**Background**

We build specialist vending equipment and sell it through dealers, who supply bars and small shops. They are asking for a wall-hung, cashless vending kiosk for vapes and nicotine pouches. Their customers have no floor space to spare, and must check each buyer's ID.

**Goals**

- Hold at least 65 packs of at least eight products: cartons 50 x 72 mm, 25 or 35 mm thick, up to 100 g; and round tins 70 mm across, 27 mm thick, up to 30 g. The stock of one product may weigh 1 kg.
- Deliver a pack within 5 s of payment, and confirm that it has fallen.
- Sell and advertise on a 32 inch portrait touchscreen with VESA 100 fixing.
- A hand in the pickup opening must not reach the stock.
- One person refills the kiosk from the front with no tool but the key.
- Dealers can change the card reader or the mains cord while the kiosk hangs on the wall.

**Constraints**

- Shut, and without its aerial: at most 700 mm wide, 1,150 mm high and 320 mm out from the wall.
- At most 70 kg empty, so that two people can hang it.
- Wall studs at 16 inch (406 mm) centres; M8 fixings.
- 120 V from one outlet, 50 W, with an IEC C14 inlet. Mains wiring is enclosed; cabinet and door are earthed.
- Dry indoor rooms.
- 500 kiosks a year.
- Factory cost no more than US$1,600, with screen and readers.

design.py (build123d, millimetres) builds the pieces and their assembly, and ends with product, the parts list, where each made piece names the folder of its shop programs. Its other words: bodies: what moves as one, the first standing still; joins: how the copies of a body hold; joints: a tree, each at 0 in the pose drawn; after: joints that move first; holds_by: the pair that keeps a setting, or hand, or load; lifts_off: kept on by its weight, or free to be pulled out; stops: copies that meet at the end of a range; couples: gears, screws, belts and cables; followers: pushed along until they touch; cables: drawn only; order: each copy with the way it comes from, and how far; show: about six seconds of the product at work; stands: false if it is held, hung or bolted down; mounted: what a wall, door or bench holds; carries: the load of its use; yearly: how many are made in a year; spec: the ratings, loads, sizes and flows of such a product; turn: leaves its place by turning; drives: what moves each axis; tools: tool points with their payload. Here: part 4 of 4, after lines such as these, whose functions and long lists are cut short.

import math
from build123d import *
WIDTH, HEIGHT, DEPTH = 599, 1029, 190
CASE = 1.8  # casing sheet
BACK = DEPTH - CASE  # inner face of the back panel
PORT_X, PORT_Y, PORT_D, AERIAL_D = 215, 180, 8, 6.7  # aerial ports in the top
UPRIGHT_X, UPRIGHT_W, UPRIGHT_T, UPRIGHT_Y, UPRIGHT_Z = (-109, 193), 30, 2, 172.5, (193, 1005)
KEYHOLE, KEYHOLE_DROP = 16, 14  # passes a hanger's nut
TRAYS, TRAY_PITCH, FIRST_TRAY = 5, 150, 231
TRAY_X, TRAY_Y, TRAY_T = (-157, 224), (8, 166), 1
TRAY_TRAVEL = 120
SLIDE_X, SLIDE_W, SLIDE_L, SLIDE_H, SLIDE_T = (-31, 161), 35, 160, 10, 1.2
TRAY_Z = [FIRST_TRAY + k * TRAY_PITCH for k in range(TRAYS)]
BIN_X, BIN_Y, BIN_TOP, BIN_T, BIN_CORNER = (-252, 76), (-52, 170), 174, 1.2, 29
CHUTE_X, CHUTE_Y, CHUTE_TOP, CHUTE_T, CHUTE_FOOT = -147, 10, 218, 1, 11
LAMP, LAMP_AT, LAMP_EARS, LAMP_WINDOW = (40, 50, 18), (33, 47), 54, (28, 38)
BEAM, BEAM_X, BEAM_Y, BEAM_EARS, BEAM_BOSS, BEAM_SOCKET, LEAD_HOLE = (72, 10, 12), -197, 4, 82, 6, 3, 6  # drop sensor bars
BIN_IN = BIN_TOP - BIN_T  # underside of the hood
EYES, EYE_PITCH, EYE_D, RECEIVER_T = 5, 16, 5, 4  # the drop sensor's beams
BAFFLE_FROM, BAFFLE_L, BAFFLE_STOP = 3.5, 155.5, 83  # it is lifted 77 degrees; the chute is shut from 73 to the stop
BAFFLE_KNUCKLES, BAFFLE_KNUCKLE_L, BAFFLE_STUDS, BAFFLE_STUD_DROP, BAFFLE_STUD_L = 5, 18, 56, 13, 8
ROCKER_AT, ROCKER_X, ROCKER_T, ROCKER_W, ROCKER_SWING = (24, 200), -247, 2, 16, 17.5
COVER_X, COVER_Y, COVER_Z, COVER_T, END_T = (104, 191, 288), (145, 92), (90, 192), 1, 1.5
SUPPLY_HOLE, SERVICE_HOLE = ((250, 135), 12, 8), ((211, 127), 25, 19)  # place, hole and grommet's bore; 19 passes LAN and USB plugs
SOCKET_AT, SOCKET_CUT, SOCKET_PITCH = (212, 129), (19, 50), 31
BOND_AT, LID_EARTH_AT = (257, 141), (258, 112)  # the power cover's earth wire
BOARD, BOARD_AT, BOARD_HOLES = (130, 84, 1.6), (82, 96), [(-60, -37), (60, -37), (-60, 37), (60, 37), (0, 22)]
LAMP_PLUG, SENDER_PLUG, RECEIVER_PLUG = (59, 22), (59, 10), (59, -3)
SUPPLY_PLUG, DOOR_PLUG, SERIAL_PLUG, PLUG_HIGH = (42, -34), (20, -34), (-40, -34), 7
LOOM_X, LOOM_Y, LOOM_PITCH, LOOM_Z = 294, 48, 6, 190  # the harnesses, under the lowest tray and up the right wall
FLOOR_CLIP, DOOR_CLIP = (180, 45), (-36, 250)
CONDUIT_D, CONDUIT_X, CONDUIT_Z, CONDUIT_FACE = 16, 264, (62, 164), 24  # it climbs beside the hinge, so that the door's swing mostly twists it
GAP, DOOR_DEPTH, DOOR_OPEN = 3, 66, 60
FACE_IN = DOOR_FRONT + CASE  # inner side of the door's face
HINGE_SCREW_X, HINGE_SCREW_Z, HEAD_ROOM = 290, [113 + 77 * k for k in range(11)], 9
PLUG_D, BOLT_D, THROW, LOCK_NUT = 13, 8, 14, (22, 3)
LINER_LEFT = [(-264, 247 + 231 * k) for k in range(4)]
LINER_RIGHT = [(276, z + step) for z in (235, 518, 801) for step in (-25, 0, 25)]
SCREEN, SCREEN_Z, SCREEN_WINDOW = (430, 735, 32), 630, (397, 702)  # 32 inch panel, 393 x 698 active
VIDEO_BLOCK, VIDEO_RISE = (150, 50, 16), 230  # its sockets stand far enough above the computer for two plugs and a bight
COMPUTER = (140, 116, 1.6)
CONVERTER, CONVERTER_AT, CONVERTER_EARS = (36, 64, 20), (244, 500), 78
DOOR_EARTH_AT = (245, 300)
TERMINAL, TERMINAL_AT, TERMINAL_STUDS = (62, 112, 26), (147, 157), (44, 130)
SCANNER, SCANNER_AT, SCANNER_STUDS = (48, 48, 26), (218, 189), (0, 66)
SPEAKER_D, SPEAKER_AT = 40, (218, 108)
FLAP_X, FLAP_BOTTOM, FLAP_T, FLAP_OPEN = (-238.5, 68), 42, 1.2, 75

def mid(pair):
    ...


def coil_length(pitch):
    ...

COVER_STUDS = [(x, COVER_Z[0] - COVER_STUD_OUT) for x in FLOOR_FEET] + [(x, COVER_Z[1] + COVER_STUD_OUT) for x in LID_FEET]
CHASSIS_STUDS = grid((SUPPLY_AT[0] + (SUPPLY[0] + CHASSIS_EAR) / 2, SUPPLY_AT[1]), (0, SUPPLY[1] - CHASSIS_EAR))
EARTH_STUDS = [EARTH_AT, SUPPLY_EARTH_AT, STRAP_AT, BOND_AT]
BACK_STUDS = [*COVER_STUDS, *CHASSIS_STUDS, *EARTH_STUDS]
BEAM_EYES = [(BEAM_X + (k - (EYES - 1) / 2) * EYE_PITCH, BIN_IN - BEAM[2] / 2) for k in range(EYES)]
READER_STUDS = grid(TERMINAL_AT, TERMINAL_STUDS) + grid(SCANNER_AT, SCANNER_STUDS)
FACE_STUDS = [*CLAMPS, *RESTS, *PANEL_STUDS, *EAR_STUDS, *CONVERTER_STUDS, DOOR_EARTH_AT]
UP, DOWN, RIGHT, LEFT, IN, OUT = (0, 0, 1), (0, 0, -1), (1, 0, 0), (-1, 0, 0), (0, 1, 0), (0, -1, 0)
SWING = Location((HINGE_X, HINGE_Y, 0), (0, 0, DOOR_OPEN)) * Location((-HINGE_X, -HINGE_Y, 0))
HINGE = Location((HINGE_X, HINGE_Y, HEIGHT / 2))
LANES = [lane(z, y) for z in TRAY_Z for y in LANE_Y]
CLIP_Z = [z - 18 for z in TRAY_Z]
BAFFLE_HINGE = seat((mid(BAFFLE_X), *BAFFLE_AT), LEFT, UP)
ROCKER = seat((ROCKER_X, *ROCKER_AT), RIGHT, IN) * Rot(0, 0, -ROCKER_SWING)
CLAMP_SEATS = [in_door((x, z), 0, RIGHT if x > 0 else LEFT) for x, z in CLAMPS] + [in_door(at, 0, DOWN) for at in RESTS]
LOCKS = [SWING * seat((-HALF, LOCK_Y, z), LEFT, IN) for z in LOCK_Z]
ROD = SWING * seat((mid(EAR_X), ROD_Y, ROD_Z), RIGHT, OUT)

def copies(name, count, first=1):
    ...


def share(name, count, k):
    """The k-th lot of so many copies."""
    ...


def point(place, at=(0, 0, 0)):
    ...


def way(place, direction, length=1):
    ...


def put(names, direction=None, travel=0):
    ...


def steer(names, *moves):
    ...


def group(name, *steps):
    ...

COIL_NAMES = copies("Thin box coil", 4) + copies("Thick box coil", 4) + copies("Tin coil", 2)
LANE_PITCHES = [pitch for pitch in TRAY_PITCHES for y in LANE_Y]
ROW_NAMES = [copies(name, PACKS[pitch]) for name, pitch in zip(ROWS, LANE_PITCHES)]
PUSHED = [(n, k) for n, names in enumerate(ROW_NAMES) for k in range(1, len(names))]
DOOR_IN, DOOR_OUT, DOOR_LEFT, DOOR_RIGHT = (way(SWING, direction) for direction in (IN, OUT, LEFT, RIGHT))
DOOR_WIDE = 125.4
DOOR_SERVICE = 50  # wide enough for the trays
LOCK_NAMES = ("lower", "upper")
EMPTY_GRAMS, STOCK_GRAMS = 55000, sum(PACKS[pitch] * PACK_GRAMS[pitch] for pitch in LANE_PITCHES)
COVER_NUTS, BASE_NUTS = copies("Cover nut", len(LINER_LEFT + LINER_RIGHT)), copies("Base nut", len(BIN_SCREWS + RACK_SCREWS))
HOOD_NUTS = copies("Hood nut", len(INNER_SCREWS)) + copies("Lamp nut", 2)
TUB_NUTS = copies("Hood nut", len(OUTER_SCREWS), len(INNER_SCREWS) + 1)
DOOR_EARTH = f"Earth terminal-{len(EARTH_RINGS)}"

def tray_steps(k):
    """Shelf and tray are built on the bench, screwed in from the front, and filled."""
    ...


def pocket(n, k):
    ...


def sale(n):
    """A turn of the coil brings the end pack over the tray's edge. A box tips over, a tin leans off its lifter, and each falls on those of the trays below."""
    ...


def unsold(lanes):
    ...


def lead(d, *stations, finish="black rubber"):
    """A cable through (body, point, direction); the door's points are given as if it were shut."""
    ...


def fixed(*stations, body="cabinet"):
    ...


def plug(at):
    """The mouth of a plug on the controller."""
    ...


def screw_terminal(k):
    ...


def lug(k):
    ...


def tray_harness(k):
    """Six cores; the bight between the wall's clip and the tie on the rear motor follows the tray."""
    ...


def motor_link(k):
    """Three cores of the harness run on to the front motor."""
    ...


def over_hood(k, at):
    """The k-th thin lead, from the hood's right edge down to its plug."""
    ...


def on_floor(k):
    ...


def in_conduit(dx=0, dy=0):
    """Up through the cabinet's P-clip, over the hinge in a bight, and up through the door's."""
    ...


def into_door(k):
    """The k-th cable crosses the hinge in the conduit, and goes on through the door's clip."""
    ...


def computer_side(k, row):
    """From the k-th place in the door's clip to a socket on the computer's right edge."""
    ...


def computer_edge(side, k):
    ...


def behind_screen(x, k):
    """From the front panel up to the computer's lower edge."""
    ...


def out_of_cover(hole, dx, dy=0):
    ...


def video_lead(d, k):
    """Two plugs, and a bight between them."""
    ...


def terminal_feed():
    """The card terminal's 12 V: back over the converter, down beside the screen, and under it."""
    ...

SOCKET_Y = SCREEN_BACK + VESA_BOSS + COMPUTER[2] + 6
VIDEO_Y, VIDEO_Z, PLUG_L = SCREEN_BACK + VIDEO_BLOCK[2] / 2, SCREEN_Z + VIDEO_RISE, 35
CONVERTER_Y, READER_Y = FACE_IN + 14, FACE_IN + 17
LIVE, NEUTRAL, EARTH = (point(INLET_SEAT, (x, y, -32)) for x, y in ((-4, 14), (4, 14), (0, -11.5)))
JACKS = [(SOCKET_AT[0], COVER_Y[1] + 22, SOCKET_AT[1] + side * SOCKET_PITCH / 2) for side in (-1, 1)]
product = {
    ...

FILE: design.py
    "joints": [
        {
            "name": "door", "type": "hinge", "on": "cabinet", "moves": "door", "at": point(HINGE), "axis": list(UP), "range": [-DOOR_OPEN, DOOR_WIDE],
            "after": {"lower lock.slide": THROW, "upper lock.slide": THROW}, "holds_by": "hand",
        },
        {
            "name": "flap", "type": "hinge", "on": "door", "moves": "flap", "at": point(ROD), "axis": DOOR_RIGHT, "range": [0, FLAP_OPEN],
            "after": {"door": -DOOR_OPEN, **unsold(range(2, len(LANES) + 1))}, "holds_by": "hand",
        },
        {"name": "rocker", "type": "hinge", "on": "cabinet", "moves": "rocker", "at": point(ROCKER), "axis": list(RIGHT), "range": [0, ROCKER_SWING + 1]},
        {"name": "baffle", "type": "hinge", "on": "cabinet", "moves": "baffle", "at": point(BAFFLE_HINGE), "axis": list(LEFT), "range": [0, BAFFLE_STOP]},
        *[
            {"name": f"{level} lock", "type": "turn-slide", "on": "door", "moves": f"{level} plunger", "at": point(place), "axis": DOOR_LEFT, "range": {"slide": [0, THROW], "turn": [0, 90]}}
            for level, place in zip(LOCK_NAMES, LOCKS)
        ],
        *[
            {
                "name": f"tray {k + 1}", "type": "slide", "on": "cabinet", "moves": f"tray {k + 1}", "at": [mid(SLIDE_X), mid(TRAY_Y), z], "axis": list(OUT), "range": [0, TRAY_TRAVEL],
                "after": {"door": DOOR_SERVICE, **unsold((2 * k + 1, 2 * k + 2))},
            }
            for k, z in enumerate(TRAY_Z)
        ],
        *[{"name": f"coil {n + 1}", "type": "hinge", "on": f"tray {n // 2 + 1}", "moves": f"coil {n + 1}", "at": point(place), "axis": list(LEFT)} for n, place in enumerate(LANES)],
        *[  # one pitch, for one sale; a pack goes on so to the lane's end
            {"name": pocket(n, k), "type": "slide", "on": f"tray {n // 2 + 1}", "moves": pocket(n, k), "at": point(LANES[n]), "axis": list(LEFT), "range": [0, LANE_PITCHES[n]], "lifts_off": True}
            for n, k in PUSHED
        ],
        *[sale(n) for n in range(len(LANES))],
    ],
    "stops": [
        {"joint": "door", "at": -DOOR_OPEN, "between": ["Door flange-1", "Door bumper-2"]},
        {"joint": "door", "at": DOOR_WIDE, "between": ["Door rim-1", "Shell wrap-1"]},
        {"joint": "flap", "at": 0, "between": ["Pickup flap-1", "Door face-1"]},
        {"joint": "flap", "at": FLAP_OPEN, "between": ["Pickup flap-1", "Flap stop-1"]},
        {"joint": "rocker", "at": 0, "between": ["Baffle rocker-1", "Flap stop-1"]},
        {"joint": "baffle", "at": 0, "between": ["Baffle-1", "Baffle bumper-1"]},
        *[{"joint": f"tray {k + 1}", "at": 0, "between": [f"Tray-{k + 1}", f"Cup magnet-{k + 1}"]} for k in range(TRAYS)],
        *[{"joint": f"tray {k + 1}", "at": TRAY_TRAVEL, "between": [f"Slide runner-{2 * k + 1}", f"Slide rail-{2 * k + 1}"]} for k in range(TRAYS)],
    ],
    "followers": [
        {"joint": "rocker", "between": ["Baffle rocker-1", "Flap roller-1"], "toward": -1},
        {"joint": "baffle", "between": ["Crank pin-1", "Baffle rocker-1"], "toward": -1},
    ],
    "couples": [{"follows": pocket(n, k), "drive": f"coil {n + 1}", "ratio": LANE_PITCHES[n] / 360, "left": True, "between": [ROW_NAMES[n][k], COIL_NAMES[n]]} for n, k in PUSHED],
    "drives": [{"joint": f"coil {n + 1}", "by": [f"Gearmotor case-{n + 1}", f"Gearmotor output-{n + 1}"], "rated": 0.83, "peak": 3.9, "speed": 120, "brake": False} for n in range(len(LANES))],
    # Mains, 120 V 1 A: switched inlet with a T 2.5 A fuse, to the supply. The inlet's earth has a stud of its own on the back panel, and so have
    #   the supply's earth wire, the power cover's and the strap to the door; the studs are masked for coating.
    # 24 V, 4.5 A, from the supply to the controller in sheathed wires. Each motor (0.25 A, 1.35 A stalled) has a 0.35 A resettable fuse and a low-side
    #   switch there, and its home switch an input, through the tray's six-core harness. The bin lamp (40 mA) has a 0.1 A one and a switch, the door's
    #   feed a 2.5 A fuse. There are no brakes and no stop button: the mains switch cuts the drives; a timeout ends a jammed turn, or else its fuse.
    # 5 V, 0.1 A, from the controller's step-down converter: its processor and RS-232 transceiver, and the drop sensor's sender and receiver, each on its own lead.
    # 12 V, 5 A, from the converter in the door, fed with 24 V across the hinge: touchscreen (2.5 A), computer (0.75 A with what hangs on it) and card terminal (0.25 A).
    # From the computer: RS-232 line to the controller, video and touch, the card terminal's USB, ID scanner, speaker, aerial, and the two service sockets.
    # Plugs on the controller: supply JST VH 2, door feed Micro-Fit 2, trays XH 6, serial line XH 3, lamp XH 2, drop sensor PH 2 and PH 3.
    # The plug-in mains cord, with an angled C13, comes up through the floor and the base plate's bushing, is gripped by its clamp, and is not drawn
    # Six leads cross the hinge in a slit corrugated conduit, 190 long between its clips, and are tied to its ends.
    "cables": [
        lead(2.4, *fixed((LIVE, IN), ((258, screw_terminal(0)[1] - 4, screw_terminal(0)[2] + 12), (-0.5, 0.3, -1)), (screw_terminal(0), LEFT))),
        lead(2.4, *fixed((NEUTRAL, IN), ((264, screw_terminal(1)[1] - 6, screw_terminal(1)[2] + 12), (-0.7, 0.5, -1)), (screw_terminal(1), LEFT)), finish="white plastic"),
        lead(2.4, *fixed((EARTH, IN), ((278, 160, 122), (0.1, 1, 0.3)), (lug(0), UP)), finish="green plastic"),
        lead(2.4, *fixed((lug(1), LEFT), (screw_terminal(2), LEFT)), finish="green plastic"),
        lead(2.4, *fixed((lug(3), UP), ((LID_EARTH_AT[0], 160, COVER_Z[1] - 6), OUT), (lug(4), OUT)), finish="green plastic"),
        *[
            lead(
                3.4, *fixed((screw_terminal(k), RIGHT), ((SUPPLY_HOLE[0][0] + dx, 150, screw_terminal(k)[2] - 4), (0, -1, -0.5))), *out_of_cover(SUPPLY_HOLE, dx),
                *fixed(((225, 142 + dx, 62), LEFT), (plug((SUPPLY_PLUG[0] + dx, SUPPLY_PLUG[1])), LEFT)), finish=colour,
            )
            for k, dx, colour in ((4, -2, "black plastic"), (5, 2, "red plastic"))
        ],
        *[tray_harness(k) for k in range(TRAYS)],
        *[motor_link(k) for k in range(TRAYS)],
        lead(2.5, *fixed(((LAMP_AT[0], LAMP_AT[1] + LAMP[1] / 2, BIN_TOP + 4), IN)), *over_hood(0, LAMP_PLUG)),
        lead(2.5, *fixed(((BEAM_X, BEAM_Y, BIN_IN + BEAM_SOCKET), UP), ((BEAM_X + 12, BEAM_Y, BIN_TOP + 13), RIGHT), ((CHUTE_X, BEAM_Y, BIN_TOP + 10), RIGHT), ((CHUTE_X + 30, 70, BIN_TOP + 3), IN), ((CHUTE_X + 70, 143, BIN_TOP + 6), RIGHT)), *over_hood(1, SENDER_PLUG)),
        lead(
            2.5, *fixed(((BEAM_X, BIN_Y[1] + RECEIVER_T + BEAM_SOCKET, BEAM_EYES[0][1]), IN), ((BEAM_X + 12, BACK - 2, BEAM_EYES[0][1]), RIGHT), ((UPRIGHT_X[0], BIN_Y[1] + 11, BIN_TOP + 9), RIGHT)),
            *over_hood(2, RECEIVER_PLUG),
        ),
        lead(CONDUIT_D, *in_conduit(), finish="black plastic"),
        lead(3, *fixed((lug(2), RIGHT), ((226, 150, 44), OUT), ((228, 70, 30), OUT)), *into_door(0), ("door", (DOOR_EARTH_AT[0], FACE_IN + 2.15, DOOR_EARTH_AT[1] - 17), UP)),
        lead(5, *fixed((plug(DOOR_PLUG), RIGHT), ((132, 72, 46), (0, -1, -0.4))), *on_floor(1), *into_door(2), *fixed(((LOOM_X, DOOR_CLIP[0] - 3, 390), UP), ((CONVERTER_AT[0] + 12, CONVERTER_Y, CONVERTER_AT[1] - CONVERTER[1] / 2), UP), body="door")),
        lead(3.5, *fixed((plug(SERIAL_PLUG), RIGHT)), *on_floor(-1), *into_door(1), *computer_side(1, 1)),
        lead(4, *fixed((JACKS[0], IN)), *out_of_cover(SERVICE_HOLE, -3), *fixed(((218, 85, 38), (0.2, -1, -0.3))), *into_door(3), *computer_side(3, 2)),
        lead(
            3.5, *fixed((JACKS[1], IN), ((SERVICE_HOLE[0][0] + 3, SERVICE_HOLE[0][1] + 4, SOCKET_AT[1] - 5), DOWN)), *out_of_cover(SERVICE_HOLE, 3, 4), *fixed(((224, 85, 38), (0.2, -1, -0.3))), *into_door(4),
            *fixed(((LOOM_X, DOOR_CLIP[0] + 9, SCREEN_Z + 20), UP), ((SCREEN[0] / 2 + 15, SOCKET_Y, SCREEN_Z + 88), LEFT), ((55, SOCKET_Y, SCREEN_Z + 88), LEFT), (computer_edge(1, 1), DOWN), body="door"),
        ),
        lead(
            2.5, *fixed(((PORT_X, PORT_Y, HEIGHT - CASE - 10), DOWN), ((250, 140, 980), (0.7, -1, -0.4)), ((LOOM_X, LOOM_Y - 5 * LOOM_PITCH, CLIP_Z[-1] + 30), DOWN), ((LOOM_X, LOOM_Y - 5 * LOOM_PITCH, LOOM_Z), DOWN), ((284, 54, 112), DOWN), ((250, 66, 36), (-1, 0, -0.6))),
            *into_door(5), *computer_side(5, 3),
        ),
        lead(4, *fixed(((CONVERTER_AT[0] - 12, CONVERTER_Y, CONVERTER_AT[1] + CONVERTER[1] / 2), UP), ((SCREEN[0] / 2 - 5, SOCKET_Y, SCREEN_Z - 38), (-1, 0.2, 0.6)), ((COMPUTER[0] / 2, SOCKET_Y, SCREEN_Z - 30), LEFT), body="door")),
        lead(4, *fixed(((CONVERTER_AT[0] + 12, CONVERTER_Y, CONVERTER_AT[1] + CONVERTER[1] / 2), UP), ((CONVERTER_AT[0] + 12, VIDEO_Y, VIDEO_Z - 70), UP), ((SCREEN[0] / 2, VIDEO_Y, VIDEO_Z), LEFT), ((VIDEO_BLOCK[0] / 2, VIDEO_Y, VIDEO_Z), LEFT), body="door")),
        terminal_feed(),
        video_lead(5, -1),
        video_lead(3.5, 0),
        lead(4, ("door", (TERMINAL_AT[0], READER_Y, TERMINAL_AT[1] + TERMINAL[1] / 2), UP), *behind_screen(TERMINAL_AT[0], -1)),
        lead(2.5, *fixed(((SPEAKER_AT[0], FACE_IN + CASE + 5.5, SPEAKER_AT[1]), IN), ((186, READER_Y + 15, SCANNER_AT[1] - 30), UP), body="door"), *behind_screen(186, 0)),
        lead(3.5, ("door", (SCANNER_AT[0] - 14, READER_Y, SCANNER_AT[1] + SCANNER[1] / 2), UP), *behind_screen(SCANNER_AT[0] - 14, 1)),
    ],
    # Welded groups are coated before anything is screwed to them, and the packs are put in by the operator once the kiosk hangs
    "order": [
        put("Back panel-1"),
        put(copies("Back stud", len(BACK_STUDS)), IN, 15),
        put(copies("Upright", 2), OUT, 30),
        put("Shell wrap-1", OUT, 200),
        put("Shell floor-1", DOWN, 20),
        group("base", put("Base plate-1"), put([*BASE_NUTS, "Clamp nut-1"], DOWN, 10)),
        put("@base", OUT, 200),
        group("anchor 1", put("Conduit anchor-1"), put("Anchor nut-1", IN, 25)),
        steer("@anchor 1", (-5, 0, 0), (0, -60, 0)),
        group("flange", put("Front flange-1"), put(copies("Hinge nut", len(HINGE_SCREW_Z)) + copies("Pilot pin", 2), IN, 10)),
        put("@flange", OUT, 20),
        put("Port plug-1", UP, 15),
        steer("Aerial socket-1", (0, 0, -12), (0, -30, 0), (-30, 0, -40), (0, -200, 0)),
        put("Aerial nut-1", UP, 15),
        steer(["Cord grommet-1", "Cord clamp-1", f"Cable clip-{TRAYS + 1}"], (0, 0, 40), (0, -160, 0)),
        steer("Clamp screw-1", (0, 0, 150), (0, -160, 0)),
        steer(copies("Cable clip", TRAYS), (-40, 0, 0), (0, -80, 0)),
        group("bin back", put("Bin back-1"), put(copies("Receiver nut", 2), OUT, 20)),
        group("rocker", put("Baffle rocker-1"), put("Rocker shaft-1", RIGHT, 20)),
        group("baffle", put("Baffle-1"), put("Crank pin-1", RIGHT, 100), put(["Baffle moving leaf-1", "Baffle fixed leaf-1"], IN, 20)),
        group("collar", put("Chute collar-1"), put("Baffle stop-1", RIGHT, 15)),
        group(
            "hood", put("Bin hood-1"), put(HOOD_NUTS[:2], LEFT, 10), put(HOOD_NUTS[2:], DOWN, 130),
            put("@collar", UP, 30), put("Bin lamp-1", UP, 50), put(copies("Lamp screw", 2), UP, 60),
            put("Beam sender-1", DOWN, 130), put(copies("Sender screw", 2), UP, 60),
        ),
        group(
            "bin", put("Bin tub-1"), put("Flap stop-1", LEFT, 70), put("Flap stop-2", RIGHT, 25), steer(TUB_NUTS, (-20, 0, 0), (0, 0, 220)), put("@bin back", IN, 20),
            put("Bin pad-1", OUT, 240), put("Baffle bumper-1", OUT, 240), put("Beam receiver-1", IN, 20), put(copies("Receiver screw", 2), IN, 20),
            put("Rocker bush-1", RIGHT, 340), put("Bush nut-1", LEFT, 50), steer("@rocker", (30, 0, 0), (0, 0, 230)), put("Rocker washer-1", LEFT, 50), put("Rocker screw-1", LEFT, 50),
            steer("@baffle", (0, -BAFFLE_STUD_L - 1, 0), (0, 0, 240)), put(copies("Baffle nut", 2), IN, 20),
            put("@hood", UP, 230), put(copies("Hood screw", 2), RIGHT, 340), put(copies("Side screw", 3), RIGHT, 15),
        ),
        steer("@bin", (0, -8, 0), (0, 0, 20), (26, 0, 0), (0, -250, 0)),
        steer(copies("Bin screw", 4), (0, 0, 260), (0, -200, 0)),
        *[group(f"keeper {k + 1}", put(f"Keeper-{k + 1}"), put(share("Keeper nut", 2, k), IN, 10)) for k in (0, 1)],
        *[steer(f"@keeper {k + 1}", (0, 2, 0), (0, 0, 90 - 180 * k), (35, 0, 0), (0, -70, 0)) for k in (0, 1)],
        put(copies("Keeper screw", 4) + copies("Door bumper", 2), OUT, 60),
        group("supply", put("Supply plate-1"), put("Power supply-1", OUT, 20), put(copies("Supply screw", 4), IN, 20)),
        put("@supply", OUT, 220),
        steer(copies("Earth terminal", len(EARTH_STUDS)), (0, -60, 0), (-10, 0, 0), (0, -140, 0)),
        put(copies("Back nut", len(CHASSIS_STUDS + EARTH_STUDS), len(COVER_STUDS) + 1), OUT, 200),
        group("lid", put("Power cover lid-1"), put("Lid stud-1", UP, 30), put(f"Earth terminal-{len(EARTH_STUDS) + 1}", DOWN, 15), put("Lid nut-1", DOWN, 15)),
        group(
            "power cover", put("Power cover-1"), put("Power partition-1", UP, 110), put("Power cover floor-1", DOWN, 20), put("@lid", UP, 20),
            put(["Mains inlet-1", "Service socket-1"], OUT, 40), put(["Cable grommet-1", "Service grommet-1"], DOWN, 30),
        ),
        steer("@power cover", (0, -45, 0), (-14, 0, 40), (0, -160, 0)),
        put(copies("Back nut", len(COVER_STUDS)), OUT, 200),
        group(
            "controller", put("Board bracket-1"), put(copies("Standoff", len(BOARD_HOLES)), LEFT, 15), put("Controller board-1", RIGHT, 50),
            put(copies("Board screw", len(BOARD_HOLES)), RIGHT, 50),
        ),
        steer("@controller", (10, 0, 20), (0, -220, 0)),
        steer(copies("Bracket screw", 2), (0, 0, 200), (0, -200, 0)),
        *[step for k in range(TRAYS) for step in tray_steps(k)],
        group(
            "front panel", put("Front panel-1"), put(copies("Reader stud", len(READER_STUDS)), DOOR_OUT, 15),
            put(["Card terminal-1", "ID scanner-1", "Speaker-1"], DOOR_IN, 30), put(copies("Door nut", len(READER_STUDS), len(FACE_STUDS) + 1), DOOR_IN, 30),
        ),
        group("flap plate", put("Pickup flap-1"), steer("Roller nut-1", way(SWING, RIGHT, 5), way(SWING, IN, 15)), put("Flap roller-1", DOOR_LEFT, 15)),
        group(
            "flap", put("Flap bracket-1"), put("@flap plate", DOWN, 30), put("Flap rod-1", DOOR_LEFT, 320), put(copies("Rod clip", 2), DOOR_IN, 20),
        ),
        group("door flange", put("Door flange-1"), put(COVER_NUTS, DOOR_OUT, 10)),
        group("anchor 2", put("Conduit anchor-2"), put("Anchor nut-2", DOOR_OUT, 25)),
        group(
            "door", put("Door face-1"), put(copies("Face stud", len(FACE_STUDS)), DOOR_OUT, 15), put("Door rim-1", DOOR_IN, 70), put("Door sill-1", DOWN, 20),
            steer("@anchor 2", way(SWING, LEFT, 5), way(SWING, IN, 50)), put("@door flange", DOOR_IN, 20), put(["Hinge moving leaf-1", "Hinge fixed leaf-1"], DOOR_IN, 30), put("Trim line-1", DOOR_OUT, 10),
            steer(f"Cable clip-{TRAYS + 2}", way(SWING, LEFT, 45), way(SWING, IN, 70)), put("Screen gasket-1", DOOR_IN, 80), put("Touchscreen-1", DOOR_IN, 80), put(copies("Screen clamp", len(CLAMP_SEATS)) + ["Computer-1", "Converter-1", DOOR_EARTH], DOOR_IN, 80),
            steer("@front panel", way(SWING, IN, 14), way(SWING, (-30, 0, -20)), way(SWING, IN, 66)), put("@flap", DOOR_IN, 80), put(copies("Door nut", len(FACE_STUDS)) + copies("Computer screw", 4), DOOR_IN, 80),
            *[put([f"Lock barrel-{n}", f"Lock plunger-{n}"], DOOR_LEFT, 45) for n in (1, 2)],
            steer(copies("Lock nut", 2), way(SWING, RIGHT, 60), way(SWING, IN, 60)),
            put("Conduit clip-2", DOOR_IN, 40), put("Conduit screw-2", DOOR_IN, 40), put("Inner cover-1", DOOR_IN, 30), put(copies("Cover screw", len(LINER_LEFT + LINER_RIGHT)), DOOR_IN, 15),
        ),
        put("@door", OUT, 120),
        steer(copies("Hinge screw", len(HINGE_SCREW_Z)), (0, -7, 0), (-40, -30, 0), (0, -40, 0)),  # the door is swung to 110 degrees for a straight driver
        steer("Conduit clip-1", (-10, -2, 10), (0, -40, 0)),
        put("Conduit screw-1", OUT, 45),
        group("wall bracket", put("Wall bracket-1"), put(copies("Hanger stud", 4), IN, 30), put(copies("Wall spacer", 4), OUT, 30), put(copies("Hanger nut", 4), OUT, 30)),
        steer("@wall bracket", (0, 0, -KEYHOLE_DROP), (0, 30, 0)),  # the bracket is bolted to the wall first, and the kiosk is lowered onto it
    ],
    "show": [
        {"move": {f"{level} lock.turn": 90 for level in LOCK_NAMES}, "seconds": 0.15},
        {"move": {f"{level} lock.slide": THROW for level in LOCK_NAMES}, "seconds": 0.15},
        {"move": {"door": -DOOR_OPEN}, "seconds": 0.5},
        {"move": {"flap": FLAP_OPEN}, "seconds": 0.4},
        {"move": {"flap": 0}, "seconds": 0.3},
        {"move": {"door": DOOR_SERVICE}, "seconds": 0.7},
        {"move": {f"tray {k + 1}": TRAY_TRAVEL for k in range(TRAYS)}, "seconds": 0.4},
        {"move": {f"tray {k + 1}": 0 for k in range(TRAYS)}, "seconds": 0.4},
        {"move": {f"coil {n + 1}": 360 for n in range(len(LANES))}, "seconds": 3, "steady": True},
        {"move": {f"sale {n + 1}.turn": sale(n)["range"]["turn"][1] for n in range(len(LANES))}, "seconds": 0.3},
        {"move": {f"sale {n + 1}.slide": sale(n)["range"]["slide"][1] for n in range(len(LANES))}, "seconds": 0.5},
    ],
    "tools": [{"on": name, "at": point(place, (0, 0, -coil_length(pitch) / 2)), "payload_kg": 1} for name, place, pitch in zip(COIL_NAMES, LANES, LANE_PITCHES)],
    "carries": [{"on": [name], "newtons": 20} for name in copies("Tray", TRAYS)],
    "stands": False,
    "mounted": ["Wall bracket-1"],
    "spec": {"grams": EMPTY_GRAMS + STOCK_GRAMS, "volts": 120, "watts": 50, "mates": [["Touchscreen-1", "VESA 100"]]},
}
